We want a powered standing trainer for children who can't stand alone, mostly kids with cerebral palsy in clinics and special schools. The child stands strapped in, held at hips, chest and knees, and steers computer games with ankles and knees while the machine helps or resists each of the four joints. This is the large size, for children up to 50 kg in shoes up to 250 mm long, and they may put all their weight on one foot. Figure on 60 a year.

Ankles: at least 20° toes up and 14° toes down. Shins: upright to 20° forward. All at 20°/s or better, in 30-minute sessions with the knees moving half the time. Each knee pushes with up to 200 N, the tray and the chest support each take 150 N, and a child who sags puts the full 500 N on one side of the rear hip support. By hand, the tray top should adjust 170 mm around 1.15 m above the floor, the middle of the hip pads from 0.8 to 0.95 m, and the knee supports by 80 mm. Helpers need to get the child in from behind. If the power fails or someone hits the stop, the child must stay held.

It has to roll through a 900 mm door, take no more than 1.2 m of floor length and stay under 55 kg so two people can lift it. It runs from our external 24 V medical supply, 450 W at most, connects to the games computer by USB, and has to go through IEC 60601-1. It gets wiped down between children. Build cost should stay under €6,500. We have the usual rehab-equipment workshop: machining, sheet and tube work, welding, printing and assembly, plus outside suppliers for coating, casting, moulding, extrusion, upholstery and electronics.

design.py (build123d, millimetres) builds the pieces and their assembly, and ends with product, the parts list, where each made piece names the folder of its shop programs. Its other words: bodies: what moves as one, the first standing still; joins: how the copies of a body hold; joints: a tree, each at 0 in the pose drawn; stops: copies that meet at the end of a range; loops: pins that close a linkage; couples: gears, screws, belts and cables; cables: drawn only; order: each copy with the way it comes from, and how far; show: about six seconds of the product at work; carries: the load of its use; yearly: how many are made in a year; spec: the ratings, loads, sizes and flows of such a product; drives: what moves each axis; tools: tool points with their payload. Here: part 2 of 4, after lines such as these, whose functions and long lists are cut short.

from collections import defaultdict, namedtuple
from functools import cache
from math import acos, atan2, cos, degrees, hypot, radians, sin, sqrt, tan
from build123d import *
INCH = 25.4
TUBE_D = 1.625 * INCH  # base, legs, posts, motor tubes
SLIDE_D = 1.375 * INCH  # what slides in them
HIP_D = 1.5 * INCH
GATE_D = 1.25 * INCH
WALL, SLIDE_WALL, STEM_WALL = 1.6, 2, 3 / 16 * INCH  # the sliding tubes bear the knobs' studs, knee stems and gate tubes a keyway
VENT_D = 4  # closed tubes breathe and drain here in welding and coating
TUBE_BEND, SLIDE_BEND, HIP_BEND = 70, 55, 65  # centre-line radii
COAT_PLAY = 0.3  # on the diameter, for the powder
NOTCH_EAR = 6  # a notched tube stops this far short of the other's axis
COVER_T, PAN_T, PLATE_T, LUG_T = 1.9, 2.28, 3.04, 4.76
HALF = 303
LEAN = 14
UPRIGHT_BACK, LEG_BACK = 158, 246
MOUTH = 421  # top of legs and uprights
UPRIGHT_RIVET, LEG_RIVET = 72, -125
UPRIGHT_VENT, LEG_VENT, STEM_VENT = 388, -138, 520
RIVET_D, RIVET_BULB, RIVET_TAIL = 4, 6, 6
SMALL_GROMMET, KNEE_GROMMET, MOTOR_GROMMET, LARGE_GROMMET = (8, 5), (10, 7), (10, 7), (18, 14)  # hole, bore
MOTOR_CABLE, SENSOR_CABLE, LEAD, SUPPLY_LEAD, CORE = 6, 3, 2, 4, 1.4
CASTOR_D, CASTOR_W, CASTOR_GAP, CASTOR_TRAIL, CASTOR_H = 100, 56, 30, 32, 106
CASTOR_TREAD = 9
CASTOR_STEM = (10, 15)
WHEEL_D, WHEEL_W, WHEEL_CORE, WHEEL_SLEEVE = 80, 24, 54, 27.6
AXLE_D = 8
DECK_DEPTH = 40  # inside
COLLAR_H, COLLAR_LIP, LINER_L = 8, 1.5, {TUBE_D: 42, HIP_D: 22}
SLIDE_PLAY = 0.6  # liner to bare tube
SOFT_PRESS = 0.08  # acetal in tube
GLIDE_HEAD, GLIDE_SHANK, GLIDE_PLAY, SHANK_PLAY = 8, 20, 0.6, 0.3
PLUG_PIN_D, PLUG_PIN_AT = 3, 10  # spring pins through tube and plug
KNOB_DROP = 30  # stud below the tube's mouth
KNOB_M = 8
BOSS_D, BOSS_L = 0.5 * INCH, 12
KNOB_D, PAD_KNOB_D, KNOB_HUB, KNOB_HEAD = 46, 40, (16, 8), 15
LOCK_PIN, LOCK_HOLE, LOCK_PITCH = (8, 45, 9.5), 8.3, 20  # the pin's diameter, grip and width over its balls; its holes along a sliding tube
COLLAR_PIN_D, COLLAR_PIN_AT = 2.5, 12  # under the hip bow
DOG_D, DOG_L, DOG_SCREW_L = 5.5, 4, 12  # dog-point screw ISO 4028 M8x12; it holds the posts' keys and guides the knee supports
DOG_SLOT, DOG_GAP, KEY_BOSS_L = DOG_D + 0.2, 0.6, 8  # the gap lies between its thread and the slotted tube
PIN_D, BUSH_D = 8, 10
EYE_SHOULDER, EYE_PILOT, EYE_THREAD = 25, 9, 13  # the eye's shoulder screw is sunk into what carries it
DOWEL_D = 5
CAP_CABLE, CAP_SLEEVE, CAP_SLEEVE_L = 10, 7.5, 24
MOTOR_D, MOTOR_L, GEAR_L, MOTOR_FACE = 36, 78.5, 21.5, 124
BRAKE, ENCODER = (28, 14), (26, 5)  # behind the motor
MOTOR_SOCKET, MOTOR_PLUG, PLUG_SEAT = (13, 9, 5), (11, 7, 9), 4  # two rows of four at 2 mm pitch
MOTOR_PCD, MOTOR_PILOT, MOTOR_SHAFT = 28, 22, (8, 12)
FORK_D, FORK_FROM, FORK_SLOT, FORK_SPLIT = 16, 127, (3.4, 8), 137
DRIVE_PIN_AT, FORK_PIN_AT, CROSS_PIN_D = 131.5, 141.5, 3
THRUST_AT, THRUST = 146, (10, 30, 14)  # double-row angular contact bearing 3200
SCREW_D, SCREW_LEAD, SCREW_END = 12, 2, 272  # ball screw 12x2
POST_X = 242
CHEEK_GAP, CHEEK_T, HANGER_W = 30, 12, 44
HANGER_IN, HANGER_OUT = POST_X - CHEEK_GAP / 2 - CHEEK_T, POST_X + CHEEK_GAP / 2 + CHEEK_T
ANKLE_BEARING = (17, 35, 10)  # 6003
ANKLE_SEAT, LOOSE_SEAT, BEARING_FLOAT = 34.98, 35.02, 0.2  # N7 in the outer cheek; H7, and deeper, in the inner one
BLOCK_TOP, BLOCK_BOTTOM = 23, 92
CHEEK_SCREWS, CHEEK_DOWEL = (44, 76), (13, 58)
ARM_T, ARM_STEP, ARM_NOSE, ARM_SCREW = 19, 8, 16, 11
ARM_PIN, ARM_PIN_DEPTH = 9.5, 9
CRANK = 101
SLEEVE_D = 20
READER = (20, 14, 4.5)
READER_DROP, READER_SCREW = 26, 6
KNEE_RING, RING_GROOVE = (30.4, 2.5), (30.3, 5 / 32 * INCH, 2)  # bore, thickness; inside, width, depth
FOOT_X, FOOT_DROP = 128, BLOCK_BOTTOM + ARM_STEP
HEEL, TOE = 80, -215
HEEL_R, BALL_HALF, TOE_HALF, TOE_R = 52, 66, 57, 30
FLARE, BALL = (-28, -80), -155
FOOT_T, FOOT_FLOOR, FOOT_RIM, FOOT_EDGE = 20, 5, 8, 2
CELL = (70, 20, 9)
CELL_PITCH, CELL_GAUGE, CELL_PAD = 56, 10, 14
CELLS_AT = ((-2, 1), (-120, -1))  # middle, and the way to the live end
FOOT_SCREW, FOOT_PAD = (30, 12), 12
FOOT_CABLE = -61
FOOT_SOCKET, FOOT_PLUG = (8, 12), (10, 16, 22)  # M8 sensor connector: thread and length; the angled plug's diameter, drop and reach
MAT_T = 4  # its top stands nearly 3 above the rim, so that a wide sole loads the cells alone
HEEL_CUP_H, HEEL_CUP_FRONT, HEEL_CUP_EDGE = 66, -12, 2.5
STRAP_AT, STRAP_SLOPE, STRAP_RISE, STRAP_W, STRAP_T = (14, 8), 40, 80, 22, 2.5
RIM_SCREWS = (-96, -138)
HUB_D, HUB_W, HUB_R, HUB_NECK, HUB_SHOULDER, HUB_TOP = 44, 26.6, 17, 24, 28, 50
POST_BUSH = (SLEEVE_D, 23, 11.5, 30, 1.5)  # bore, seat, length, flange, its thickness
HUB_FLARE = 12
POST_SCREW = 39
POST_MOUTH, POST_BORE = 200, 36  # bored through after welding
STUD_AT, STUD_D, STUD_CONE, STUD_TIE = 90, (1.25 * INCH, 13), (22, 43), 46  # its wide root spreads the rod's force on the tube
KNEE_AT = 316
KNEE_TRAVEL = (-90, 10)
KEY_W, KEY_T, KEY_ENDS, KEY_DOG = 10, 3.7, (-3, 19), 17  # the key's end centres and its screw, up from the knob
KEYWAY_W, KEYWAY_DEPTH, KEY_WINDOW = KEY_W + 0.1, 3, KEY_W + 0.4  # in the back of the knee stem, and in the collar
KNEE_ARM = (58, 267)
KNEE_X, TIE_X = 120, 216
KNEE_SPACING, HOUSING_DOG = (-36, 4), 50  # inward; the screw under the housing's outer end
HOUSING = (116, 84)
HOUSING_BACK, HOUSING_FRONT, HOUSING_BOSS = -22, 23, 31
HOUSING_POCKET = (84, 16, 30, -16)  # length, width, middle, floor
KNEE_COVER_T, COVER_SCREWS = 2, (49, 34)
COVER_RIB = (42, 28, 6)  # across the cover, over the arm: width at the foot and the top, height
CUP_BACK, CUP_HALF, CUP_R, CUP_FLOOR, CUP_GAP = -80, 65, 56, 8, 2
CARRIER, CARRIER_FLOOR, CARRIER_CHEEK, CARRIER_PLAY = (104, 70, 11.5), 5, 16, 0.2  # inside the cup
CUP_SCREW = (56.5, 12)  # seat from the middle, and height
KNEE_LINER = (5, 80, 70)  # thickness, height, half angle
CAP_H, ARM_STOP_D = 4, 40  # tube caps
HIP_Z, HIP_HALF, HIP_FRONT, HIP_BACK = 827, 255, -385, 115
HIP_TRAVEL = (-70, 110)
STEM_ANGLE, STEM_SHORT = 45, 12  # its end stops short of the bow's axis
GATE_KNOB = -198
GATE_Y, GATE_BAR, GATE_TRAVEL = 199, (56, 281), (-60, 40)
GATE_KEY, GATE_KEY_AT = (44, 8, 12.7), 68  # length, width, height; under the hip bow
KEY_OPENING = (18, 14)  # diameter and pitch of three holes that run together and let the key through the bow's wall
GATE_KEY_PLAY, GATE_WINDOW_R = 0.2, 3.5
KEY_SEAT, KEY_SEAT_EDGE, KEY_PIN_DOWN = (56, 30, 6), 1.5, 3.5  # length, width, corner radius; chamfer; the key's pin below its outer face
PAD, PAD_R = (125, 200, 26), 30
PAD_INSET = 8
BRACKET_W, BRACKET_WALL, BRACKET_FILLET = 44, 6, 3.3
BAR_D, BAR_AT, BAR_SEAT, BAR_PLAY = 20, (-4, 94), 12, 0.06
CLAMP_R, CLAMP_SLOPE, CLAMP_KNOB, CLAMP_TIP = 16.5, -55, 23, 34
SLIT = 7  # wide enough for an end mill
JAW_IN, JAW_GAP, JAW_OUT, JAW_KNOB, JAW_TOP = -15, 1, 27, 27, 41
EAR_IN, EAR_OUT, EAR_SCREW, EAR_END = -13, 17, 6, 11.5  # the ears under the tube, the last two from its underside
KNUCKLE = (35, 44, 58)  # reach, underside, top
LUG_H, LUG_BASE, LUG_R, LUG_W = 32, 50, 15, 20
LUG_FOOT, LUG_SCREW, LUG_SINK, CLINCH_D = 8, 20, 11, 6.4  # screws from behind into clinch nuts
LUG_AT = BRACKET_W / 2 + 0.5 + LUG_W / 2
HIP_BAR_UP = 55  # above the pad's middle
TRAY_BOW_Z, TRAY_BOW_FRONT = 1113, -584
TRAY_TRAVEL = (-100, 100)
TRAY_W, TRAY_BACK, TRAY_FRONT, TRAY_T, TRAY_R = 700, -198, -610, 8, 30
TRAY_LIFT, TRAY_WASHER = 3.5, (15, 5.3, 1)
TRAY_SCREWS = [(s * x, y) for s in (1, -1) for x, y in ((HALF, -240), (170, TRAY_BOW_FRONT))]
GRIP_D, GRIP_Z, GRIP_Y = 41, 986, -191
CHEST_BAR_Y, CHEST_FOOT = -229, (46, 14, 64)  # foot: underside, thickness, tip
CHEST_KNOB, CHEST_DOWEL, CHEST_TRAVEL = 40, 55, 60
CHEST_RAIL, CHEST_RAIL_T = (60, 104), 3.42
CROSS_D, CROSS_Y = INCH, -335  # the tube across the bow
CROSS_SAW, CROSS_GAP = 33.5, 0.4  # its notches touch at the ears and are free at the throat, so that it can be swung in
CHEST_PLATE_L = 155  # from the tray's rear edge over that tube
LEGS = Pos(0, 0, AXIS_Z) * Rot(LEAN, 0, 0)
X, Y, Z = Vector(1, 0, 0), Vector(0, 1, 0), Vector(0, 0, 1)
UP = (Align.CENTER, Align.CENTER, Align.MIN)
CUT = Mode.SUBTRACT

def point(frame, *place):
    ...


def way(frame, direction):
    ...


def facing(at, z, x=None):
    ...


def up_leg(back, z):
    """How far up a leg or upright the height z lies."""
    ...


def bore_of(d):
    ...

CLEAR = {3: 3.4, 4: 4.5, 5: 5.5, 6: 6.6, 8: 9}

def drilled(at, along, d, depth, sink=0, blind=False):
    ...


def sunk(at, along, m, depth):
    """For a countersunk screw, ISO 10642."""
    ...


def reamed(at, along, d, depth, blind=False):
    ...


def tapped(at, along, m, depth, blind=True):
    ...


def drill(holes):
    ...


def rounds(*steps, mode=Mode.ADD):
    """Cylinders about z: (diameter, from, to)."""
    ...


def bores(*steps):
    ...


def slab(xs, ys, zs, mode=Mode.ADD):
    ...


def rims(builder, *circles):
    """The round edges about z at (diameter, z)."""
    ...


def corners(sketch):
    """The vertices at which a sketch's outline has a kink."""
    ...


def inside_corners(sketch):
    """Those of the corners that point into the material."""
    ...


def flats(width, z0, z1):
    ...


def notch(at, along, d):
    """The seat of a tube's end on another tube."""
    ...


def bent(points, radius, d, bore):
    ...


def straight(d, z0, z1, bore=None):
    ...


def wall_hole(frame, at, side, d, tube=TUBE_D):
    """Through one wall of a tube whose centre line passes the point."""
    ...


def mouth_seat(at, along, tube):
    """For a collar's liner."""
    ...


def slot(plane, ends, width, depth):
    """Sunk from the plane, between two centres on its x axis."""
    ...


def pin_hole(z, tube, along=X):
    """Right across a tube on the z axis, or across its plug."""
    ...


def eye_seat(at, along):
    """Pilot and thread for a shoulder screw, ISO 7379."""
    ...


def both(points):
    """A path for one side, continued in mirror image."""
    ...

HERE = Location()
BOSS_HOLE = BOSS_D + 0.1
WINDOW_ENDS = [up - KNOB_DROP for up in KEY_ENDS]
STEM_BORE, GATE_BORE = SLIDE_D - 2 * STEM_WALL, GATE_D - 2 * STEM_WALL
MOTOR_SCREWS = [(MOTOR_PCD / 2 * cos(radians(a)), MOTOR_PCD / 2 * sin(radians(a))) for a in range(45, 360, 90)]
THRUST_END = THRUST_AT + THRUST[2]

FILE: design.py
INNER_CHEEK_HOLES = [
    *(sunk((drop, 0, CHEEK_T), -Z, 6, CHEEK_T) for drop in CHEEK_SCREWS),
    *(reamed((CHEEK_DOWEL[1], s * CHEEK_DOWEL[0], 0), Z, DOWEL_D, 6, blind=True) for s in (1, -1)),
]
OUTER_CHEEK_HOLES = INNER_CHEEK_HOLES + [tapped((READER_DROP, s * READER_SCREW, CHEEK_T), -Z, 3, 6.5) for s in (1, -1)]
CHEEK_SEAT = CHEEK_T - ANKLE_BEARING[2]
LOOSE_FLOOR = CHEEK_SEAT - BEARING_FLOAT


def cheek(holes, seat, floor):
    """Hangs along x from its bearing; z = 0 lies on the hanger block."""
    with BuildPart() as plate:
        with BuildSketch():
            Circle(HANGER_W / 2)
            Rectangle(BLOCK_BOTTOM, HANGER_W, align=(Align.MIN, Align.CENTER))
        extrude(amount=CHEEK_T)
        chamfer(plate.faces().sort_by(Axis.Z)[-1].edges(), 2)
        bores((seat, floor, CHEEK_T), (ANKLE_BEARING[1] - 4, CHEEK_SEAT - 0.5, CHEEK_T), (SLEEVE_D + 4, 0, CHEEK_T))
        chamfer(rims(plate, (seat, CHEEK_T)), 0.4)
        drill(holes)
    return plate.part


@cache
def make_inner_cheek():
    """Its bearing floats, so that the pivot bolt's pull never passes through the balls."""
    return cheek(INNER_CHEEK_HOLES, LOOSE_SEAT, LOOSE_FLOOR)


@cache
def make_outer_cheek():
    return cheek(OUTER_CHEEK_HOLES, ANKLE_SEAT, CHEEK_SEAT)


KNEE_READER = HUB_W / 2 - READER[1] / 2 + 1.4  # from the post's middle, under the ring
BLOCK_HOLES = [
    *(tapped((drop, 0, CHEEK_GAP / 2), -Z, 6, CHEEK_GAP, blind=False) for drop in CHEEK_SCREWS),
    *(reamed((CHEEK_DOWEL[1], s * CHEEK_DOWEL[0], CHEEK_GAP / 2), -Z, DOWEL_D, CHEEK_GAP) for s in (1, -1)),
    *(tapped((BLOCK_BOTTOM, s * ARM_SCREW, 0), -X, 8, 20) for s in (1, -1)),
    *(drilled((BLOCK_BOTTOM, 0, s * ARM_PIN), -X, DOWEL_D, ARM_PIN_DEPTH + 0.5, blind=True) for s in (1, -1)),
    *(tapped((BLOCK_TOP, s * READER_SCREW, KNEE_READER), X, 3, 7) for s in (1, -1)),
]


@cache
def make_hanger_block():
    with BuildPart() as block:
        slab((BLOCK_TOP, BLOCK_BOTTOM), (-HANGER_W / 2, HANGER_W / 2), (-CHEEK_GAP / 2, CHEEK_GAP / 2))
        drill(BLOCK_HOLES)
    return block.part


ARM_FROM, ARM_TO = FOOT_X - FOOT_SCREW[0] - 12, HALF - 8
FOOT_SCREWS = [(s * FOOT_SCREW[0], t * FOOT_SCREW[1]) for s in (1, -1) for t in (1, -1)]
ARM_HOLES = [
    *(drilled((POST_X, s * ARM_SCREW, 0), -Z, CLEAR[8], ARM_T) for s in (1, -1)),
    *(drilled((FOOT_X + x, y, -ARM_STEP), -Z, CLEAR[6], ARM_T - ARM_STEP) for x, y in FOOT_SCREWS),
    *(drilled((POST_X + s * ARM_PIN, 0, 0), -Z, DOWEL_D, ARM_T) for s in (1, -1)),
]
ARM_EYE = eye_seat((ARM_TO, 0, BLOCK_BOTTOM - CRANK), -X)
ARM_SEAT = 8.5  # the two heads under the block lie flush


@cache
def make_foot_arm():
    """Carries the foot tray at one end and the actuator's eye at the other; z = 0 lies on the hanger block."""
    with BuildPart() as arm:
        with BuildSketch() as outline:
            side = [(ARM_FROM, HANGER_W / 2), (HANGER_OUT, HANGER_W / 2), (ARM_TO - 10, ARM_NOSE / 2), (ARM_TO, ARM_NOSE / 2)]
            Polygon(*((x, -y) for x, y in side), *side[::-1], align=None)
            fillet([v for v in outline.vertices() if v.X < ARM_TO - 1], 9)
        extrude(amount=-ARM_T)
        slab((0, FOOT_X + BALL_HALF + 4), (-HANGER_W, HANGER_W), (-ARM_STEP, 0), CUT)
        with Locations(*((POST_X, s * ARM_SCREW, -ARM_T) for s in (1, -1))):
            Cylinder(7.5, ARM_SEAT, align=UP, mode=CUT)
        drill(ARM_HOLES + ARM_EYE)
    return arm.part


def foot_outline(inset=0):
    """A round heel, flaring to the ball of the foot."""
    side = [(TOE_HALF, TOE), (BALL_HALF, BALL), (BALL_HALF, FLARE[1]), (HEEL_R, FLARE[0]), (HEEL_R, HEEL - HEEL_R)]
    with BuildSketch() as outline:
        Polygon(*side, *((-x, y) for x, y in side[::-1]), align=None)
        with Locations((0, HEEL - HEEL_R)):
            Circle(HEEL_R)
        fillet(corners(outline), TOE_R)
        if inset:
            offset(amount=-inset, mode=Mode.REPLACE)
    return outline.sketch


SOLE_AT = FOOT_FLOOR + CELL[2]
CELL_SCREWS = {end: [(s * CELL_GAUGE / 2, y + end * live * CELL_PITCH / 2) for y, live in CELLS_AT for s in (1, -1)] for end in (1, -1)}  # live, fixed
OVERLOAD_SCREWS = [(0, y + live * CELL_PITCH / 2) for y, live in CELLS_AT]
HEEL_SCREWS = [((HEEL_R - FOOT_RIM / 2) * cos(radians(a)), HEEL - HEEL_R + (HEEL_R - FOOT_RIM / 2) * sin(radians(a))) for a in (10, 90, 170)]
RIM_SCREW_AT = [(s * BALL_HALF, y, FOOT_T / 2) for s in (1, -1) for y in RIM_SCREWS]
FOOT_TRAY_HOLES = [
    *(drilled((x, y, 0), Z, CLEAR[4], FOOT_FLOOR) for x, y in CELL_SCREWS[-1]),
    *(tapped((x, y, 0), Z, 6, FOOT_PAD, blind=False) for x, y in FOOT_SCREWS),
    *(tapped((x, y, 0), Z, 6, FOOT_FLOOR, blind=False) for x, y in OVERLOAD_SCREWS),
    *(drilled((x, y, 0), Z, CLEAR[3], FOOT_T) for x, y in HEEL_SCREWS),
    drilled((0, FOOT_CABLE, 0), Z, CLEAR[FOOT_SOCKET[0]], FOOT_FLOOR),
    *(tapped((s * HEEL_R, *STRAP_AT), -s * X, 5, 9) for s in (1, -1)),
    *(tapped(at, -X if at[0] > 0 else X, 4, FOOT_RIM, blind=False) for at in RIM_SCREW_AT),
]


@cache
def make_foot_tray():
    with BuildPart() as tray:
        extrude(foot_outline(), FOOT_T)
        fillet(tray.edges().group_by(Axis.Z)[-1], FOOT_EDGE)
        extrude(Plane.XY.offset(FOOT_FLOOR) * foot_outline(FOOT_RIM), FOOT_T, mode=CUT)
        with BuildSketch():  # pads for the arm's screws
            with Locations(*((s * (FOOT_SCREW[0] + 8), 0) for s in (1, -1))):
                RectangleRounded(26, HANGER_W - 6, 4)
        extrude(amount=FOOT_PAD)
        upright = tray.edges().filter_by(Axis.Z)
        fillet([e for e in upright if abs(abs(e.center().X) - HEEL_R + FOOT_RIM) < 0.01 and abs(e.center().Y) < HANGER_W / 2], 4)
        drill(FOOT_TRAY_HOLES)
    return tray.part


SOLE_HOLES = [sunk((x, y, LUG_T), -Z, 4, LUG_T) for x, y in CELL_SCREWS[1]]


@cache
def make_sole_plate():
    """Floats on the two load cells; a set screw under each cell's live end stops an overload."""
    with BuildPart() as plate:
        extrude(foot_outline(FOOT_RIM + 1), LUG_T)
        drill(SOLE_HOLES)
    return plate.part


@cache
def make_sole_mat():
    with BuildPart() as mat:
        extrude(foot_outline(FOOT_RIM + 1), MAT_T)
    return mat.part


@cache
def make_heel_cup():
    with BuildPart() as cup:
        with BuildSketch():
            for r, mode in ((HEEL_R, Mode.ADD), (HEEL_R - FOOT_RIM, CUT)):
                with Locations((0, HEEL - HEEL_R)):
                    Circle(r, mode=mode)
                    Rectangle(2 * r, 2 * HEEL_R, align=(Align.CENTER, Align.MAX), mode=mode)
        extrude(amount=HEEL_CUP_H)
        with BuildSketch(Plane.YZ) as side:
            Polygon((HEEL_CUP_FRONT, 0), (HEEL + 1, 0), (HEEL + 1, HEEL_CUP_H), (HEEL - HEEL_R + 2, HEEL_CUP_H - 6), (HEEL_CUP_FRONT, 6), align=None)
            fillet(side.vertices().sort_by(Axis.Y)[-2], 28)
        extrude(amount=2 * HEEL_R, both=True, mode=Mode.INTERSECT)
        crest = [e for f in cup.faces() if f.normal_at().Z > 0.1 for e in f.edges()]
        fillet([e for e in crest if crest.count(e) == 1 and e.bounding_box().max.Y > HEEL_CUP_FRONT + 1], HEEL_CUP_EDGE)
        with Locations(*HEEL_SCREWS):
            Cylinder(2, 7, align=UP, mode=CUT)  # heat-set inserts
    return cup.part


# ---------------------------------------------------------------- Knee post
HUB_SPIGOT = POST_BORE - 0.2  # a gap for the epoxy
HUB_HOLES = [tapped((0, s * POST_BORE / 2, POST_SCREW), -s * Y, 5, 10) for s in (1, -1)] + [reamed((HUB_W / 2, 0, 0), -X, POST_BUSH[1], HUB_W)]


def post_hub_blank():
    with BuildPart() as blank:
        rounds((HUB_D, -HUB_R, HUB_SHOULDER), (HUB_SPIGOT, HUB_SHOULDER, HUB_TOP))
        chamfer(rims(blank, (HUB_SPIGOT, HUB_TOP), (HUB_D, HUB_SHOULDER)), 0.5)
    return blank.part


@cache
def make_post_hub():
    blank = post_hub_blank()
    with BuildPart() as hub:
        add(blank)
        flats(HUB_W, -HUB_D, HUB_NECK)
        with BuildSketch(Plane.YZ) as pear:
            with BuildLine():
                nose = CenterArc((0, 0), HUB_R, 180 + HUB_FLARE, 180 - 2 * HUB_FLARE)
                flare = [p + (HUB_D - p.Y) / abs(t.Y) * (t if t.Y > 0 else -t) for p, t in ((nose @ 1, nose % 1), (nose @ 0, nose % 0))]
                Polyline(nose @ 1, flare[0], (flare[0].X, HUB_TOP), (flare[1].X, HUB_TOP), flare[1], nose @ 0)
            make_face()
        extrude(amount=HUB_D, both=True, mode=Mode.INTERSECT)
        inside, width, depth = RING_GROOVE  # the magnet ring lies 1 behind the bush's thrust face
        with BuildSketch(Plane.YZ.offset(HUB_W / 2)):
            Circle(inside / 2 + width)
            Circle(inside / 2, mode=CUT)
        extrude(amount=-depth, mode=CUT)
        drill(HUB_HOLES)
    return hub.part


POST_HOLES = [
    *(wall_hole(HERE, (0, 0, POST_MOUTH - KNOB_DROP + up), Y, BOSS_HOLE) for up in (0, KEY_DOG)),
    *(wall_hole(HERE, (0, 0, POST_SCREW), s * Y, CLEAR[5]) for s in (1, -1)),
]
POST_SEATS = [drilled((0, 0, POST_MOUTH), -Z, POST_BORE, POST_MOUTH - HUB_SHOULDER), mouth_seat((0, 0, POST_MOUTH), -Z, TUBE_D)]


@cache
def make_post_tube():
    with BuildPart() as tube:
        rounds((TUBE_D, HUB_SHOULDER, POST_MOUTH))
        drill(POST_SEATS + POST_HOLES)
        seat = POST_SEATS[1]
        with Locations(facing(seat.at + seat.along * seat.depth, seat.along)):
            Cone(seat.d / 2, 0, 0.3 * seat.d, align=UP, mode=CUT)  # the drill's point
    return tube.part


STUD_TO = ARM_TO - POST_X
STUD_FROM = sqrt(TUBE_D**2 - STUD_D[0] ** 2) / 2 + 0.5
STUD_HOLES = eye_seat((0, 0, STUD_TO), -Z)
STUD_NOTCH = ((0, 0, 0), Y, TUBE_D)


@cache
def make_post_stud():
    """Stands on the post's outer side and carries the actuator's eye."""
    with BuildPart() as stud:
        rounds((STUD_D[0], STUD_FROM, STUD_CONE[0]), (STUD_D[1], STUD_FROM, STUD_TO))
        with Locations((0, 0, STUD_CONE[0])):
            Cone(STUD_D[0] / 2, STUD_D[1] / 2, STUD_CONE[1] - STUD_CONE[0], align=UP)
        notch(*STUD_NOTCH)
        drill(STUD_HOLES)
    return stud.part


KNEE_STEM_FROM = HUB_TOP - KNEE_TRAVEL[0] + GLIDE_HEAD
KNEE_STEM_NOTCH = ((0, 0, KNEE_AT), Y, SLIDE_D)
KNEE_STEM_HOLES = [pin_hole(KNEE_STEM_FROM + PLUG_PIN_AT, SLIDE_D, Y)]
KNEE_ARM_HOLES = [pin_hole(KNEE_ARM[0] + PLUG_PIN_AT, SLIDE_D)]
ARM_STOP_HOLES = [pin_hole(-PLUG_PIN_AT, SLIDE_D)]


KEYWAY_FLOOR = SLIDE_D / 2 - KEYWAY_DEPTH
KEYWAY_ENDS = (POST_MOUTH + WINDOW_ENDS[0] - KNEE_TRAVEL[1], POST_MOUTH + WINDOW_ENDS[1] - KNEE_TRAVEL[0] + 1)
KEY_HOLES = [drilled((KEY_DOG, 0, KEY_T), -Z, DOG_D + 0.1, KEY_T)]


@cache
def make_knee_key():
    """Keeps the knee's push from swinging the arm round. A dog-point screw holds it in the post, and the height knob presses on it."""
    with BuildPart() as key:
        with BuildSketch():
            with Locations((sum(KEY_ENDS) / 2, 0)):
                SlotCenterToCenter(KEY_ENDS[1] - KEY_ENDS[0], KEY_W)
        extrude(amount=KEY_T)
        drill(KEY_HOLES)
    return key.part


@cache
def make_knee_stem():
    with BuildPart() as stem:
        straight(SLIDE_D, KNEE_STEM_FROM, KNEE_AT - NOTCH_EAR, STEM_BORE)
        slot(Plane((SLIDE_D / 2, 0, 0), x_dir=Z, z_dir=X), KEYWAY_ENDS, KEYWAY_W, KEYWAY_DEPTH)
        notch(*KNEE_STEM_NOTCH)
        drill(KNEE_STEM_HOLES)
    return stem.part


SLOT_DEPTH = 4  # through the wall of a knee arm
ARM_SLOT = (KNEE_X + HOUSING_DOG - KNEE_SPACING[1] - 1, KNEE_X + HOUSING_DOG - KNEE_SPACING[0] - (DOG_SLOT - DOG_D) / 2)


@cache
def make_knee_arm():
    """The slot in its underside keeps the knee support from tipping."""
    with BuildPart() as arm:
        straight(SLIDE_D, *KNEE_ARM)
        slot(Plane((-SLIDE_D / 2, 0, 0), x_dir=Z, z_dir=-X), ARM_SLOT, DOG_SLOT, SLOT_DEPTH)
        drill(KNEE_ARM_HOLES)
    return arm.part


@cache
def make_arm_stop():
    """Plugs the knee arm's inner end; its rim keeps the knee support on."""
    shank = bore_of(SLIDE_D) - SHANK_PLAY
    with BuildPart() as plug:
        rounds((ARM_STOP_D, 0, CAP_H), (shank, -GLIDE_SHANK, 0))
        chamfer(rims(plug, (ARM_STOP_D, CAP_H), (shank, -GLIDE_SHANK)), 1)
        drill(ARM_STOP_HOLES)
    return plug.part


KNEE_SCREWS = [(s * COVER_SCREWS[0], t * COVER_SCREWS[1]) for s in (1, -1) for t in (1, -1)]
KNEE_CELL_SCREWS = [s * CELL_GAUGE / 2 for s in (1, -1)]
KNEE_BORE = SLIDE_D + SLIDE_PLAY
KNEE_CABLE = (18, -HOUSING_POCKET[2])  # through the pocket's floor
KNEE_HOUSING_HOLES = [
    tapped((0, 0, HOUSING_BOSS), -Z, KNOB_M, HOUSING_BOSS - KNEE_BORE / 2 + 1, blind=False),
    *(tapped((x, y, HOUSING_FRONT), -Z, 4, 10) for x, y in KNEE_SCREWS),
    *(drilled((x, CELL_PITCH / 2, HOUSING_BACK), Z, CLEAR[4], HOUSING_POCKET[3] - HOUSING_BACK) for x in KNEE_CELL_SCREWS),
    drilled((*KNEE_CABLE, HOUSING_BACK), Z, 5, HOUSING_POCKET[3] - HOUSING_BACK),
]
HOUSING_DOGS = [tapped((s * HOUSING_DOG, -HOUSING[1] / 2, 0), Y, KNOB_M, (HOUSING[1] - KNEE_BORE) / 2 + 1, blind=False) for s in (1, -1)]  # one for each side


@cache
def make_knee_housing():
    """Slides on the knee arm, whose axis is x; z points forward."""
    with BuildPart() as housing:
        with BuildSketch(Plane.XY.offset(HOUSING_BACK)):
            RectangleRounded(*HOUSING, 3)
        extrude(amount=HOUSING_FRONT - HOUSING_BACK)
        rounds((KNOB_HUB[0] + 2, 0, HOUSING_BOSS))
        with BuildSketch(Plane.XY.offset(HOUSING_POCKET[3])):
            with Locations(*((0, s * HOUSING_POCKET[2]) for s in (1, -1))):
                RectangleRounded(*HOUSING_POCKET[:2], 6)
        extrude(amount=HOUSING_FRONT - HOUSING_POCKET[3], mode=CUT)
        notch((0, 0, 0), X, KNEE_BORE)
        drill(KNEE_HOUSING_HOLES + HOUSING_DOGS)
    return housing.part


KNEE_EXIT = (0, -HOUSING_POCKET[2] - 2)


@cache
def make_knee_cover():
    foot, top, height = COVER_RIB
    with BuildPart() as cover:
        with BuildSketch():
            RectangleRounded(*HOUSING, 3)
        extrude(amount=KNEE_COVER_T)
        chamfer(cover.edges().group_by(Axis.Z)[-1], 1)
        with BuildSketch(Plane.YZ) as rib:
            side = [(foot / 2, 0), (foot / 2, KNEE_COVER_T), (top / 2, KNEE_COVER_T + height)]
            Polygon(*side, *((-y, z) for y, z in side[::-1]), align=None)
            fillet(rib.vertices().group_by(Axis.Y)[-1], 8)
        extrude(amount=HOUSING[0] / 2, both=True)
        with BuildSketch():
            Circle(KNOB_HUB[0] / 2 + 1.5)
            with Locations(*KNEE_SCREWS):
                Circle(CLEAR[4] / 2)
            with Locations(KNEE_EXIT):
                Circle(SMALL_GROMMET[0] / 2)
        extrude(amount=KNEE_COVER_T + height, mode=CUT)
    return cover.part


CUP_SEAT = HOUSING_BACK - CELL[2]
CUP_CENTRE = CUP_SEAT - CUP_FLOOR - CUP_R
CARRIER_BACK = CUP_SEAT - CARRIER_FLOOR
CUP_SCREWS = [(s, t * CUP_SCREW[1]) for s in (1, -1) for t in (1, -1)]
CARRIER_HOLES = [
    *(sunk((x, -CELL_PITCH / 2, CARRIER_BACK), Z, 4, CARRIER_FLOOR) for x in KNEE_CELL_SCREWS),
    *(tapped((s * CARRIER[0] / 2, y, CUP_SEAT), -s * X, 4, 10) for s, y in CUP_SCREWS),
]


@cache
def make_cup_carrier():
    """Backs the whole cup and takes the knee's push to the load cell's live end."""
    width, height, depth = CARRIER
    with BuildPart() as carrier:
        slab((-width / 2, width / 2), (-height / 2, height / 2), (CARRIER_BACK, CARRIER_BACK + depth))
        slab((CARRIER_CHEEK - width / 2, width / 2 - CARRIER_CHEEK), (-height, height), (CUP_SEAT, 0), CUT)
        drill(CARRIER_HOLES)
    return carrier.part


@cache
def make_knee_cup():
    """Lies on its carrier, clear of the housing."""
    with BuildPart() as cup:
        with BuildSketch(Plane.XZ):
            Polygon((-CUP_HALF, CUP_BACK), (CUP_HALF, CUP_BACK), (HOUSING[0] / 2, HOUSING_BACK - CUP_GAP), (-HOUSING[0] / 2, HOUSING_BACK - CUP_GAP), align=None)
            with Locations((0, CUP_CENTRE)):
                Circle(CUP_R, mode=CUT)
        extrude(amount=HOUSING[1] / 2, both=True)
        fillet(cup.edges().group_by(Axis.Z)[0].filter_by(Axis.Y), 4)
        with BuildSketch(Plane.YZ):
            with Locations((0, CUP_BACK)):
                RectangleRounded(HOUSING[1], -2 * CUP_BACK, 10, align=(Align.CENTER, Align.MIN))
        extrude(amount=CUP_HALF, both=True, mode=Mode.INTERSECT)
        slab(*((-side / 2 - CARRIER_PLAY, side / 2 + CARRIER_PLAY) for side in CARRIER[:2]), (CARRIER_BACK, 0), CUT)
        for s, y in CUP_SCREWS:
            with Locations(facing((s * CUP_SCREW[0], y, CUP_SEAT), s * X)):
                bores((CLEAR[4], -CARRIER_CHEEK, 0), (8.5, 0, CUP_HALF))
    return cup.part


@cache
def make_knee_liner():
    thickness, height, angle = KNEE_LINER
    with BuildPart() as liner:
        with BuildSketch(Plane.YZ.rotated((0, -angle, 0))):
            with Locations((0, CUP_R - thickness / 2)):
                Rectangle(height, thickness)
        revolve(axis=Axis.Y, revolution_arc=2 * angle)
    return liner.part


# ---------------------------------------------------------------- Hip frame and pads
HIP_PATH = both([Vector(HIP_HALF, HIP_BACK, 0), Vector(HIP_HALF, HIP_FRONT, 0)])
HIP_HOLES = [wall_hole(HERE, (s * HIP_HALF, GATE_KNOB, 0), s * X, BOSS_HOLE, HIP_D) for s in (1, -1)]
HIP_HOLES += [wall_hole(HERE, (s * HIP_HALF, HIP_BACK - COLLAR_PIN_AT, 0), -Z, COLLAR_PIN_D, HIP_D) for s in (1, -1)]
GATE_KEY_ENDS = [s * (GATE_KEY[0] - GATE_KEY[1]) / 2 for s in (-1, 1)]
GATE_KEY_SLOT = GATE_KEY[1] + 0.1
HIP_HOLES += [wall_hole(HERE, (s * HIP_HALF, GATE_KEY_AT + k * KEY_OPENING[1], 0), -Z, KEY_OPENING[0], HIP_D) for s in (1, -1) for k in (-1, 0, 1)]
HIP_SEATS = [mouth_seat((s * HIP_HALF, HIP_BACK, 0), -Y, HIP_D) for s in (1, -1)]


@cache
def make_hip_bow():
    with BuildPart() as bow:
        bent(HIP_PATH, HIP_BEND, HIP_D, bore_of(HIP_D))
        drill(HIP_HOLES + HIP_SEATS)
    return bow.part


def tube_end_at(rivet, travel):
    """At the bottom of its travel the glide meets the rivet."""
    return rivet + RIVET_BULB / 2 - travel[0] + GLIDE_HEAD


def lock_heights(travel):
    """Cross holes for the locking pin, from the top one, which stays above the collar at the bottom of the travel."""
    top = MOUTH + COLLAR_H - travel[0] + LOCK_PIN[0] / 2 + 1
    return [top - k * LOCK_PITCH for k in range((travel[1] - travel[0]) // LOCK_PITCH + 1)]


STEM_FROM, STEM_TO = tube_end_at(UPRIGHT_RIVET, HIP_TRAVEL), up_leg(UPRIGHT_BACK, HIP_Z)
STEM_HOLES = [pin_hole(STEM_FROM + PLUG_PIN_AT, SLIDE_D), wall_hole(HERE, (0, 0, STEM_VENT), -Y, VENT_D, SLIDE_D)]
STEM_HOLES += [drilled(Z * up - X * SLIDE_D / 2, X, LOCK_HOLE, SLIDE_D) for up in lock_heights(HIP_TRAVEL)]
STEM_CORNER = Vector(0, 0, STEM_TO - (HALF - HIP_HALF) / tan(radians(STEM_ANGLE)))


def stem_notch(s):
    return Vector(s * (HIP_HALF - HALF), 0, STEM_TO), way(Rot(-LEAN, 0, 0), Y), HIP_D


def stem_path(s):
    tip = stem_notch(s)[0]
    return [Vector(0, 0, STEM_FROM), STEM_CORNER, tip - (tip - STEM_CORNER).normalized() * STEM_SHORT]


def hip_stem(s):
    """Slides in an upright and bends in under the hip bow."""
    with BuildPart() as stem:
        bent(stem_path(s), SLIDE_BEND, SLIDE_D, bore_of(SLIDE_D))
        notch(*stem_notch(s))
        drill(STEM_HOLES)
    return stem.part


@cache
def make_left_hip_stem():
    return hip_stem(1)


@cache
def make_right_hip_stem():
    return hip_stem(-1)


GATE_FROM = GATE_KNOB - BOSS_D / 2 - GATE_TRAVEL[1]  # drawn back, it still lies under its knob
GATE_NOTCH = ((0, 0, GATE_Y), Y, GATE_D)
GATE_HOLES = [pin_hole(GATE_FROM + PLUG_PIN_AT, GATE_D)]
GATE_KEYWAY_W, GATE_KEYWAY_FLOOR = GATE_KEY[1] + GATE_KEY_PLAY, GATE_D / 2 - KEYWAY_DEPTH
GATE_KEYWAY = (GATE_KEY_AT + GATE_KEY_ENDS[0] - GATE_TRAVEL[1] + GATE_KEY_PLAY / 2, GATE_KEY_AT + GATE_KEY_ENDS[1] - GATE_TRAVEL[0] + 1)
GATE_WINDOW = (GATE_KEYWAY[0] - GATE_KEYWAY_W / 2, GATE_KEY[0] + 1, GATE_KEY[1] / 2)  # start, length, reach past the axis
GATE_KEY_FROM = GATE_KEYWAY_FLOOR + GATE_KEY_PLAY
KEY_SEAT_FROM, KEY_SEAT_TOP = sqrt(HIP_D**2 - KEY_SEAT[1] ** 2) / 2 + 1, GATE_KEY_FROM + GATE_KEY[2]
KEY_PIN_AT = KEY_SEAT_TOP - KEY_PIN_DOWN
KEY_SEAT_NOTCH = ((0, 0, 0), X, HIP_D)
KEY_SEAT_HOLES, GATE_KEY_HOLES = ([pin_hole(KEY_PIN_AT, width, Y)] for width in (KEY_SEAT[1], GATE_KEY[1]))


@cache
def make_gate_key():
    """Its flank bears the gate's torque, 100 N m under the child's whole weight. The gate's axis is x."""
    with BuildPart() as key:
        with BuildSketch(Plane.XY.offset(GATE_KEY_FROM)):
            SlotOverall(*GATE_KEY[:2])
        extrude(amount=GATE_KEY[2])
        drill(GATE_KEY_HOLES)
    return key.part


@cache
def make_key_seat():
    """Lined up on a mandrel and welded all round under the hip bow, it spreads the key's force on the thin wall."""
    with BuildPart() as seat:
        with BuildSketch(Plane.XY.offset(KEY_SEAT_FROM)):
            RectangleRounded(*KEY_SEAT)
        extrude(amount=KEY_SEAT_TOP - KEY_SEAT_FROM)
        chamfer(seat.edges().group_by(Axis.Z)[-1], KEY_SEAT_EDGE)
        notch(*KEY_SEAT_NOTCH)
        slot(Plane.XY.offset(KEY_SEAT_TOP), GATE_KEY_ENDS, GATE_KEY_SLOT, KEY_SEAT_TOP)
        drill(KEY_SEAT_HOLES)
    return seat.part


def gate_tube(s):
    """The keyway in its underside keeps the gate shut; at its front end a window lets the gate swing up, never down."""
    start, length, reach = GATE_WINDOW
    with BuildPart() as tube:
        straight(GATE_D, GATE_FROM, GATE_Y - NOTCH_EAR, GATE_BORE)
        slot(Plane((-GATE_D / 2, 0, 0), x_dir=Z, z_dir=-X), GATE_KEYWAY, GATE_KEYWAY_W, KEYWAY_DEPTH)
        with BuildSketch(Plane.XZ):
            with Locations((reach, start)):
                RectangleRounded(GATE_D, length, GATE_WINDOW_R, align=(Align.MAX, Align.MIN))
        extrude(amount=GATE_D, dir=s * Y, mode=CUT)
        notch(*GATE_NOTCH)
        drill(GATE_HOLES)
    return tube.part


@cache
def make_gate_tube():
    """The left one."""
    return gate_tube(1)

@cache
def make_right_gate_tube():
    return gate_tube(-1)


@cache
def make_gate_bar():
    with BuildPart() as bar:
        straight(GATE_D, *GATE_BAR)
    return bar.part


CLAMP = Pos(*BAR_AT) * Rot(0, 0, CLAMP_SLOPE)  # x runs along the upper slit
CLAMP_HOLES = [
    drilled(point(CLAMP, CLAMP_KNOB, CLAMP_R, 0), -way(CLAMP, Y), CLEAR[KNOB_M], CLAMP_R - SLIT / 2),
    tapped(point(CLAMP, CLAMP_KNOB, -SLIT / 2, 0), -way(CLAMP, Y), KNOB_M, CLAMP_R - SLIT / 2, blind=False),
]
CHEST_HOLES = CLAMP_HOLES + [
    tapped((CHEST_KNOB, CHEST_FOOT[0], 0), Y, KNOB_M, CHEST_FOOT[1], blind=False),
    drilled((CHEST_DOWEL, CHEST_FOOT[0], 0), Y, KNOB_M, 9, blind=True),
]


def bracket_holes(tube):
    knob, screw = (JAW_OUT, JAW_KNOB, 0), (EAR_OUT, -tube / 2 - EAR_SCREW, 0)
    return CLAMP_HOLES + [drilled(knob, -X, CLEAR[KNOB_M], JAW_OUT - JAW_GAP), drilled(screw, -X, CLEAR[5], EAR_OUT - JAW_GAP)]


def jaw_holes(tube):
    knob, screw = (JAW_IN, JAW_KNOB, 0), (EAR_IN, -tube / 2 - EAR_SCREW, 0)
    return [tapped(knob, X, KNOB_M, -JAW_IN - JAW_GAP, blind=False), tapped(screw, X, 5, -EAR_IN - JAW_GAP, blind=False)]


def on_arm(side, up):
    """Where a flank of the sloping arm reaches the height."""
    start, along = point(CLAMP, 0, side, 0), way(CLAMP, X)
    return tuple(start + along * (up - start.Y) / along.Y)[:2]


def half_ring(tube, ear):
    """Half of the split ring round a tube, on the side of its lower ear."""
    with BuildSketch() as half:
        Circle(tube / 2 + BRACKET_WALL)
        Rectangle(2 * abs(ear), tube / 2 + EAR_END, align=(Align.CENTER, Align.MAX))
        with Locations((JAW_GAP if ear > 0 else -JAW_GAP, 0)):
            Rectangle(tube, 2 * tube, align=(Align.MIN if ear > 0 else Align.MAX, Align.CENTER), mode=Mode.INTERSECT)
    return half.sketch


def bracket(lower, holes, tube=None):
    """A slit clamp for the pad's bar on a cranked arm; lower is the outline below it."""
    upper = [tuple(point(CLAMP, u, v, 0))[:2] for u, v in ((CLAMP_TIP, -SLIT / 2), (CLAMP_TIP, CLAMP_R), (0, CLAMP_R), (0, -CLAMP_R))]
    with BuildPart() as clamp:
        with BuildSketch() as outline:
            Polygon(*upper, *lower, align=None)
            with Locations(BAR_AT):
                Circle(CLAMP_R)
            with Locations(CLAMP):
                Rectangle(CLAMP_TIP + 1, SLIT, align=(Align.MIN, Align.CENTER), mode=CUT)
            with Locations(BAR_AT):
                Circle(BAR_D / 2, mode=CUT)
            if tube:
                add(half_ring(tube, EAR_OUT))
                with Locations((-COAT_PLAY / 2, 0)):
                    Circle((tube + COAT_PLAY) / 2, mode=CUT)
            fillet(inside_corners(outline), BRACKET_FILLET)
            fillet([v for v in corners(outline) if v.X > JAW_OUT - 2 and v.Y > KNUCKLE[1] + 1], 4)
        extrude(amount=BRACKET_W / 2, both=True)
        drill(holes)
    return clamp.part


def tube_bracket(tube):
    reach, under, top = KNUCKLE
    lower = [on_arm(-CLAMP_R, under + 2), (JAW_GAP, JAW_TOP + 1), (JAW_GAP, 0), (tube / 2, -6), (JAW_OUT, 14), (JAW_OUT, JAW_TOP - 4)]
    return bracket([*lower, (reach, under), (reach, top), on_arm(-SLIT / 2, top)], bracket_holes(tube), tube)


def jaw(tube):
    """A screw holds it to the bracket under the tube, and the knob draws it shut above."""
    with BuildPart() as grip:
        with BuildSketch() as outline:
            Polygon((JAW_IN, 0), (-JAW_GAP, 0), (-JAW_GAP, JAW_TOP), (JAW_IN, JAW_TOP), align=None)
            add(half_ring(tube, EAR_IN))
            with Locations((COAT_PLAY / 2, 0)):
                Circle((tube + COAT_PLAY) / 2, mode=CUT)
            fillet(inside_corners(outline), BRACKET_FILLET)
            fillet(outline.vertices().group_by(Axis.Y)[-1].sort_by(Axis.X)[0], 6)
        extrude(amount=BRACKET_W / 2, both=True)
        drill(jaw_holes(tube))
    return grip.part


@cache
def make_side_jaw():
    return jaw(HIP_D)


@cache
def make_rear_jaw():
    return jaw(GATE_D)


@cache
def make_side_bracket():
    return tube_bracket(HIP_D)


@cache
def make_rear_bracket():
    return tube_bracket(GATE_D)


@cache
def make_chest_bracket():
    under, thickness, tip = CHEST_FOOT
    return bracket([on_arm(-CLAMP_R, under), (tip, under), (tip, under + thickness), on_arm(-SLIT / 2, under + thickness)], CHEST_HOLES)


BAR_HALF = LUG_AT - LUG_W / 2 + BAR_SEAT


@cache
def make_pad_bar():
    with BuildPart() as bar:
        rounds((BAR_D - BAR_PLAY, -BAR_HALF, BAR_HALF))  # bonded into the lugs
        chamfer(bar.edges().filter_by(GeomType.CIRCLE), 0.8)
    return bar.part


LUG_SEATS = [(LUG_FOOT - LUG_H, s * LUG_SCREW, LUG_W / 2) for s in (1, -1)]
LUG_HOLES = [drilled(at, -X, CLEAR[5], LUG_FOOT) for at in LUG_SEATS]


@cache
def make_pad_lug():
    """The bar's axis is z; the foot lies toward -x."""
    angle = atan2(LUG_BASE / 2, LUG_FOOT - LUG_H) - acos(LUG_R / hypot(LUG_H - LUG_FOOT, LUG_BASE / 2))
    touch = (LUG_R * cos(angle), LUG_R * sin(angle))
    with BuildPart() as lug:
        with BuildSketch():
            side = [(-LUG_H, LUG_BASE / 2), (LUG_FOOT - LUG_H, LUG_BASE / 2), touch]
            Polygon(*((x, -y) for x, y in side), *side[::-1], align=None)
            Circle(LUG_R)
        extrude(amount=LUG_W)
        chamfer([e for e in lug.faces().sort_by(Axis.Z)[-1].edges()], 3)
        bores((BAR_D, 0, BAR_SEAT))
        chamfer(rims(lug, (BAR_D, 0)), 0.4)
        drill(LUG_HOLES + [drilled(at, X, LUG_SINK, LUG_H + LUG_R) for at in LUG_SEATS])
    return lug.part


PLATE_HOLES = [(s * LUG_AT, HIP_BAR_UP + t * LUG_SCREW) for s in (1, -1) for t in (1, -1)] + [(t * LUG_SCREW, s * LUG_AT) for s in (1, -1) for t in (1, -1)]


@cache
def make_pad_plate():
    """One set of holes for an upright hip pad, one for the lying chest pad."""
    with BuildPart() as plate:
        with BuildSketch():
            RectangleRounded(PAD[0] - 2 * PAD_INSET, PAD[1] - 2 * PAD_INSET, PAD_R - PAD_INSET)
            with Locations(*PLATE_HOLES):
                Circle(CLINCH_D / 2, mode=CUT)
        extrude(amount=PLATE_T)
    return plate.part


CUSHION_EDGE, CUSHION_BACK, HEAD_ROOM = 8, 5, (11, 3.5)


@cache
def make_pad_cushion():
    """Closed-cell foam under a sprayed polyurethane skin; it is changed together with its plate."""
    with BuildPart() as cushion:
        with BuildSketch():
            RectangleRounded(*PAD[:2], PAD_R)
        extrude(amount=PAD[2])
        fillet(cushion.edges().group_by(Axis.Z)[-1], CUSHION_EDGE)
        fillet(cushion.edges().group_by(Axis.Z)[0], CUSHION_BACK)
        with Locations(*PLATE_HOLES):
            Cylinder(HEAD_ROOM[0] / 2, HEAD_ROOM[1], align=UP, mode=CUT)  # room for the clinch nuts
    return cushion.part


# ---------------------------------------------------------------- Tray
BOW_FROM = tube_end_at(LEG_RIVET, TRAY_TRAVEL)
BOW_CORNER = point(LEGS, HALF, LEG_BACK, up_leg(LEG_BACK, TRAY_BOW_Z))
BOW_PATH = both([point(LEGS, HALF, LEG_BACK, BOW_FROM), BOW_CORNER, Vector(HALF, TRAY_BOW_FRONT, TRAY_BOW_Z)])
RIVET_NUT_D = 7
BOW_HOLES = [
    *(wall_hole(HERE, (x, y, TRAY_BOW_Z), Z, RIVET_NUT_D, SLIDE_D) for x, y in TRAY_SCREWS),
    *(wall_hole(HERE, (s * HALF, CROSS_Y, TRAY_BOW_Z), -s * X, VENT_D, SLIDE_D) for s in (1, -1)),
    *(drilled(point(LEGS, s * (HALF + SLIDE_D / 2), LEG_BACK, BOW_FROM + PLUG_PIN_AT), -s * X, PLUG_PIN_D, SLIDE_D) for s in (1, -1)),
    *(drilled(point(LEGS, s * (HALF + SLIDE_D / 2), LEG_BACK, up), -s * X, LOCK_HOLE, SLIDE_D) for s in (1, -1) for up in lock_heights(TRAY_TRAVEL)),
]


@cache
def make_tray_bow():
    with BuildPart() as bow:
        bent(BOW_PATH, SLIDE_BEND, SLIDE_D, bore_of(SLIDE_D))
        drill(BOW_HOLES)
    return bow.part


CROSS_NOTCH_AT = HALF - (SLIDE_D - CROSS_SAW) / 2 - CROSS_GAP
CROSS_HALF = CROSS_NOTCH_AT - sqrt(CROSS_SAW**2 - CROSS_D**2) / 2 - 0.5
CROSS_NOTCHES = [((0, 0, s * CROSS_NOTCH_AT), Y, CROSS_SAW) for s in (1, -1)]


@cache
def make_cross_tube():
    """In the bow's plane, it takes the chest support's load to both sides."""
    with BuildPart() as tube:
        straight(CROSS_D, -CROSS_HALF, CROSS_HALF)
        for seat in CROSS_NOTCHES:
            notch(*seat)
    return tube.part


CHEST_Y = CHEST_BAR_Y + BAR_AT[0]  # the bracket's origin
SLOT_ENDS = (CHEST_Y - CHEST_DOWEL, CHEST_Y - CHEST_KNOB + CHEST_TRAVEL)
SLOT_MIDDLE, SLOT_SPAN, SLOT_W = sum(SLOT_ENDS) / 2, SLOT_ENDS[1] - SLOT_ENDS[0], KNOB_M + 0.3


@cache
def make_tray():
    with BuildPart() as tray:
        with BuildSketch():
            with Locations((0, TRAY_FRONT)):
                RectangleRounded(TRAY_W, TRAY_BACK - TRAY_FRONT, TRAY_R, align=(Align.CENTER, Align.MIN))
        extrude(amount=TRAY_T)
        chamfer(tray.edges().filter_by(Plane.XY), 1)
        with BuildSketch():
            with Locations((0, SLOT_MIDDLE)):
                SlotCenterToCenter(SLOT_SPAN, SLOT_W + 0.7, rotation=90)
            with Locations(*TRAY_SCREWS):
                Circle(3.5)  # room for the sheet to grow
        extrude(amount=TRAY_T, mode=CUT)
    return tray.part


@cache
def make_tray_spacer():
    with BuildPart() as spacer:
        rounds((0.875 * INCH, 0, TRAY_LIFT))
        bores((10.5, 0, TRAY_LIFT))
    return spacer.part


def slotted_strip(length, thickness, slot_w):
    """Under the middle of the tray, from its rear edge."""
    with BuildPart() as strip:
        with BuildSketch():
            with Locations((0, TRAY_BACK - 2)):
                RectangleRounded(CHEST_RAIL[0], length, 8, align=(Align.CENTER, Align.MAX))
            with Locations((0, SLOT_MIDDLE)):
                SlotCenterToCenter(SLOT_SPAN - 0.3, slot_w, rotation=90, mode=CUT)
        extrude(amount=thickness)
    return strip.part


@cache
def make_chest_rail():
    """Fills the gap between tray and chest plate, and guides the bracket."""
    return slotted_strip(CHEST_RAIL[1], CHEST_RAIL_T, SLOT_W)


@cache
def make_chest_plate():
    """Welded on the cross tube; the chest pad's knob clamps the bracket to it, through the tray."""
    return slotted_strip(CHEST_PLATE_L, LUG_T, SLOT_W + 1.5)


# ---------------------------------------------------------------- Bought parts
HEADS = {  # diameter, height, key
    "ISO4762": {3: (5.5, 3, 2.5), 4: (7, 4, 3), 5: (8.5, 5, 4), 6: (10, 6, 5), 8: (13, 8, 6)},
    "ISO7380": {3: (5.7, 1.65, 2), 4: (7.6, 2.2, 2.5), 5: (9.5, 2.75, 3), 6: (10.5, 3.3, 4)},
    "ISO10642": {3: (6.72, 1.86, 2), 4: (8.96, 2.48, 2.5), 6: (13.44, 3.72, 4)},
}


def hexagon(across, z0, z1, mode=Mode.ADD):
    with BuildSketch(Plane.XY.offset(z0)) as outline:
        RegularPolygon(across / 2, 6, major_radius=False)
    extrude(outline.sketch, z1 - z0, mode=mode)


@cache
def make_screw(standard, m, length):
    d, height, key = HEADS[standard][m]
    top = 0 if standard == "ISO10642" else height
    with BuildPart() as screw:
        rounds((m, -length, 0))
        if standard == "ISO4762":
            rounds((d, 0, height))
        elif standard == "ISO7380":
            with BuildSketch(Plane.XZ):
                with BuildLine():
                    Polyline((0.7 * key, height), (0, height), (0, 0), (d / 2, 0), (d / 2, 0.15 * height))
                    RadiusArc((d / 2, 0.15 * height), (0.7 * key, height), -0.6 * d)
                make_face()
            revolve(axis=Axis.Z)
        else:
            with Locations((0, 0, -height)):
                Cone(m / 2, d / 2, height, align=UP)
        hexagon(key, top - 0.55 * height, top, CUT)
    return screw.part


@cache
def make_set_screw(m, length, dog=0):
    """Its top lies at z = 0."""
    with BuildPart() as screw:
        rounds((m, dog - length, 0), (DOG_D if dog else m, -length, 0))
        hexagon(m / 2, -0.4 * m, 0, CUT)
    return screw.part


@cache
def make_clinch_nut():
    with BuildPart() as nut:
        rounds((8.7, 0, 2), (CLINCH_D, -0.9, 0))
        bores((5, -0.9, 2))
    return nut.part


@cache
def make_ring(outer, bore, length):
    """Bushes, washers, standoffs and magnet rings."""
    with BuildPart() as ring:
        rounds((outer, 0, length))
        bores((bore, 0, length))
    return ring.part


@cache
def make_pin(d, length):
    with BuildPart() as pin:
        rounds((d, 0, length))
        chamfer(pin.edges().filter_by(GeomType.CIRCLE), 0.1 * d)
    return pin.part


def ring_split(bearing):
    return bearing[0] + 0.32 * (bearing[1] - bearing[0])


def make_inner_ring(bearing):
    return make_ring(ring_split(bearing), bearing[0], bearing[2])


def make_outer_ring(bearing):
    return make_ring(bearing[1], ring_split(bearing) + 0.2, bearing[2])


@cache
def make_insert():
    with BuildPart() as insert:
        rounds((4, -5, 0))
        bores((3, -5, 0))
    return insert.part


@cache
def make_axle_bolt():
    with BuildPart() as bolt:
        rounds((AXLE_D, -75, 0))
        hexagon(13, 0, 5.3)
    return bolt.part


@cache
def make_axle_nut():
    with BuildPart() as nut:
        hexagon(13, 0, 6.8)
        rounds((12.2, 6.8, 9.2))
        bores((AXLE_D, 0, 9.2))
    return nut.part


@cache
def make_shoulder_screw():
    top = EYE_SHOULDER + 5.5
    with BuildPart() as screw:
        rounds((6, -11, -2.6), (4.6, -2.6, 0), (PIN_D - 0.03, 0, EYE_SHOULDER), (13, EYE_SHOULDER, top))
        chamfer(rims(screw, (13, top)), 0.8)
        hexagon(4, top - 3.3, top, CUT)
    return screw.part


@cache
def make_grooved_pin():
    with BuildPart() as pin:
        rounds((COLLAR_PIN_D, -3, 0), (4.6, 0, 1.7))
        fillet(rims(pin, (4.6, 1.7)), 1.5)
    return pin.part


@cache
def make_cable_sleeve():
    """Grips the motor's cable; its collar takes a pull to the cap's floor."""
    with BuildPart() as sleeve:
        rounds((CAP_SLEEVE + 1, 0, 1.5), (CAP_SLEEVE, -CAP_SLEEVE_L, 0))
        bores((MOTOR_CABLE, -CAP_SLEEVE_L, 1.5))
    return sleeve.part


@cache
def make_cover_post():
    with BuildPart() as post:
        hexagon(7, 0, DECK_DEPTH)
        bores((4, 0, 10), (4, DECK_DEPTH - 10, DECK_DEPTH))
    return post.part


@cache
def make_stop_rivet():
    with BuildPart() as rivet:
        rounds((2 * RIVET_D, 0, 1.2), (RIVET_D, -RIVET_TAIL, 0), (RIVET_BULB, -RIVET_TAIL, -WALL - 0.25))
        fillet(rims(rivet, (2 * RIVET_D, 1.2)), 1)
        bores((2, -1, 1.2))
    return rivet.part


@cache
def make_rivet_nut():
    with BuildPart() as nut:
        rounds((10, 0, 1), (RIVET_NUT_D, -12, 0))
        bores((5, -12, 1), (5.6, -6.5, 1))
    return nut.part


@cache
def make_grommet(hole, bore, panel=WALL):
    with BuildPart() as grommet:
        rounds((hole + 4, 0, 1.8), (hole, -panel, 0), (hole + 1.6, -panel - 1.8, -panel))
        bores((bore, -panel - 1.8, 1.8))
        fillet(rims(grommet, (hole + 4, 1.8)), 1.2)
    return grommet.part


@cache
def make_tube_cap(tube):
    with BuildPart() as cap:
        rounds((tube, 0, CAP_H), (bore_of(tube) + SOFT_PRESS, -13, 0))
        fillet(rims(cap, (tube, CAP_H)), 3)
        bores((bore_of(tube) - 3.2, -13, 1))
    return cap.part


@cache
def make_knob(d, stud):
    """Five lobes; the hub's face lies at z = 0."""
    top = KNOB_HUB[1] + KNOB_HEAD
    with BuildPart() as knob:
        with BuildSketch(Plane.XY.offset(KNOB_HUB[1])) as star:
            Circle(d / 2)
            with PolarLocations(0.77 * d, 5):
                Circle(0.36 * d, mode=CUT)
            fillet(star.vertices(), 0.14 * d)
        extrude(amount=KNOB_HEAD)
        fillet(knob.edges().group_by(Axis.Z)[0] + knob.edges().group_by(Axis.Z)[-1], 4)
        rounds((KNOB_HUB[0], 0, KNOB_HUB[1]), (KNOB_M, -stud, 0))
        bores((0.42 * d, top - 0.6, top))
    return knob.part


@cache
def make_locking_pin():
    """The near side of the sliding tube lies at z = 0; the balls lie behind its far side."""
    d, grip, balls = LOCK_PIN
    head = grip - SLIDE_D
    with BuildPart() as pin:
        rounds((d, -SLIDE_D - 4, head), (balls, -SLIDE_D - 2.5, -SLIDE_D), (20, head, head + 10))
        fillet(rims(pin, (20, head + 10)), 2)
    return pin.part


@cache
def make_grip():
    with BuildPart() as grip:
        ends = point(LEGS, 0, LEG_BACK, up_leg(LEG_BACK, GRIP_Z)), Vector(0, GRIP_Y, TRAY_BOW_Z)
        bent([ends[0], BOW_CORNER - HALF * X, ends[1]], SLIDE_BEND, GRIP_D, SLIDE_D)
    return grip.part


CASTOR_AXLE = (0, CASTOR_TRAIL, CASTOR_D / 2 - CASTOR_H)  # from the top face


@cache
def make_castor_stem():
    with BuildPart() as stem:
        rounds((CASTOR_STEM[0], 0, CASTOR_STEM[1]), (38, -7, 0), (12, -36, -7))
        chamfer(rims(stem, (38, 0)), 2)
    return stem.part


@cache
def make_castor_body():
    with BuildPart() as body:
        rounds((36, -62, -7))
        with Locations(facing(CASTOR_AXLE, X)):
            for s in (1, -1):
                with Locations((0, 0, s * CASTOR_GAP)):
                    Cylinder(CASTOR_D / 2 + 1, CASTOR_GAP + 1, mode=CUT)
            Cylinder(CASTOR_D / 2 - 8, CASTOR_GAP - 1)
            Cylinder(4.05, CASTOR_W, mode=CUT)
        bores((12.1, -36.5, 0))
    return body.part


@cache
def make_castor_pedal():
    with BuildPart() as pedal:
        with BuildSketch(Plane.YZ):
            Polygon((22, -5), (22, -16), (62, -30), (70, -15), (84, -13), (84, -5), (45, -7), align=None)
            with Locations(CASTOR_AXLE[1:]):
                Circle(CASTOR_D / 2 - 8, mode=CUT)
        extrude(amount=CASTOR_GAP / 2 - 1, both=True)
        with BuildSketch(Plane.XY.offset(-11)):
            with Locations((0, 74)):
                RectangleRounded(46, 26, 8)
        extrude(amount=6)
    return pedal.part


@cache
def make_castor_wheels():
    d, half = CASTOR_D - 2 * CASTOR_TREAD, CASTOR_W / 2
    with BuildPart() as wheels:
        rounds((d, CASTOR_GAP / 2, half + 1), (d, -half - 1, -CASTOR_GAP / 2), (8, -half, half))
        chamfer(rims(wheels, (d, half + 1), (d, -half - 1)), 1)
    return wheels.part


def tyre(d, seat, width, edge):
    with BuildPart() as ring:
        rounds((d, -width / 2, width / 2))
        fillet(ring.edges().filter_by(GeomType.CIRCLE), edge)
        bores((seat, -width / 2, width / 2))
    return ring.part


@cache
def make_castor_tyre():
    return tyre(CASTOR_D, CASTOR_D - 2 * CASTOR_TREAD, (CASTOR_W - CASTOR_GAP) / 2, 4)


@cache
def make_wheel_tyre():
    return tyre(WHEEL_D, WHEEL_CORE, WHEEL_W, 10)


@cache
def make_wheel_core():
    with BuildPart() as core:
        with BuildSketch():
            Circle(WHEEL_CORE / 2)
            Circle(6.05, mode=CUT)
            with PolarLocations(19, 8):
                Circle(5, mode=CUT)
        extrude(amount=WHEEL_W / 2, both=True)
    return core.part


@cache
def make_wheel_sleeve():
    with BuildPart() as sleeve:
        rounds((12, 0, WHEEL_SLEEVE), (16, 0, WHEEL_SLEEVE - WHEEL_W - 0.9), (16, WHEEL_SLEEVE - 0.7, WHEEL_SLEEVE))
        bores((AXLE_D + 0.1, 0, WHEEL_SLEEVE))
    return sleeve.part


MOTOR_BACK = MOTOR_FACE - MOTOR_L
BRAKE_BACK = MOTOR_BACK - BRAKE[1]
ENCODER_BACK = BRAKE_BACK - ENCODER[1]
PLUG_BACK = ENCODER_BACK - MOTOR_SOCKET[2] + PLUG_SEAT - MOTOR_PLUG[2]
MOTOR_HOLES = [tapped((x, y, MOTOR_FACE), -Z, 3, 7, blind=False) for x, y in MOTOR_SCREWS]


@cache
def make_gear_motor():
    with BuildPart() as motor:
        rounds((MOTOR_D, MOTOR_FACE - GEAR_L, MOTOR_FACE), (MOTOR_D - 0.4, MOTOR_BACK, MOTOR_FACE - GEAR_L))
        rounds((MOTOR_PILOT, MOTOR_FACE, MOTOR_FACE + 2))
        bores((MOTOR_SHAFT[0] + 0.1, MOTOR_FACE - 8, MOTOR_FACE + 2))
        drill(MOTOR_HOLES)
    return motor.part


@cache
def make_motor_brake():
    """Springs close it whenever its coil is dead."""
    with BuildPart() as brake:
        rounds((BRAKE[0], BRAKE_BACK, MOTOR_BACK))
    return brake.part


@cache
def make_motor_plug():
    """A cut corner keys it."""
    with BuildPart() as plug:
        with BuildSketch(Plane.XY.offset(PLUG_BACK)) as outline:
            Rectangle(*MOTOR_PLUG[:2])
            chamfer(outline.vertices().group_by(Axis.Y)[0].sort_by(Axis.X)[0], 1.5)
        extrude(amount=MOTOR_PLUG[2])
    return plug.part


@cache
def make_motor_encoder():
    """Its socket serves motor, brake, encoder and thermistor."""
    plug = make_motor_plug()
    with BuildPart() as encoder:
        rounds((ENCODER[0], ENCODER_BACK, BRAKE_BACK))
        slab(*((-side / 2, side / 2) for side in MOTOR_SOCKET[:2]), (ENCODER_BACK - MOTOR_SOCKET[2], ENCODER_BACK))
        add(plug, mode=CUT)
    return encoder.part


@cache
def make_motor_shaft():
    with BuildPart() as shaft:
        rounds((MOTOR_SHAFT[0], MOTOR_FACE - 8, MOTOR_FACE + MOTOR_SHAFT[1]))
        notch((0, 0, DRIVE_PIN_AT), X, CROSS_PIN_D)
    return shaft.part


@cache
def make_lead_screw():
    with BuildPart() as screw:
        rounds((THRUST[0], FORK_SPLIT + 0.3, THRUST_END), (15, THRUST_END, THRUST_END + 2), (SCREW_D, THRUST_END + 2, SCREW_END))
        notch((0, 0, FORK_PIN_AT), Y, CROSS_PIN_D)
    return screw.part
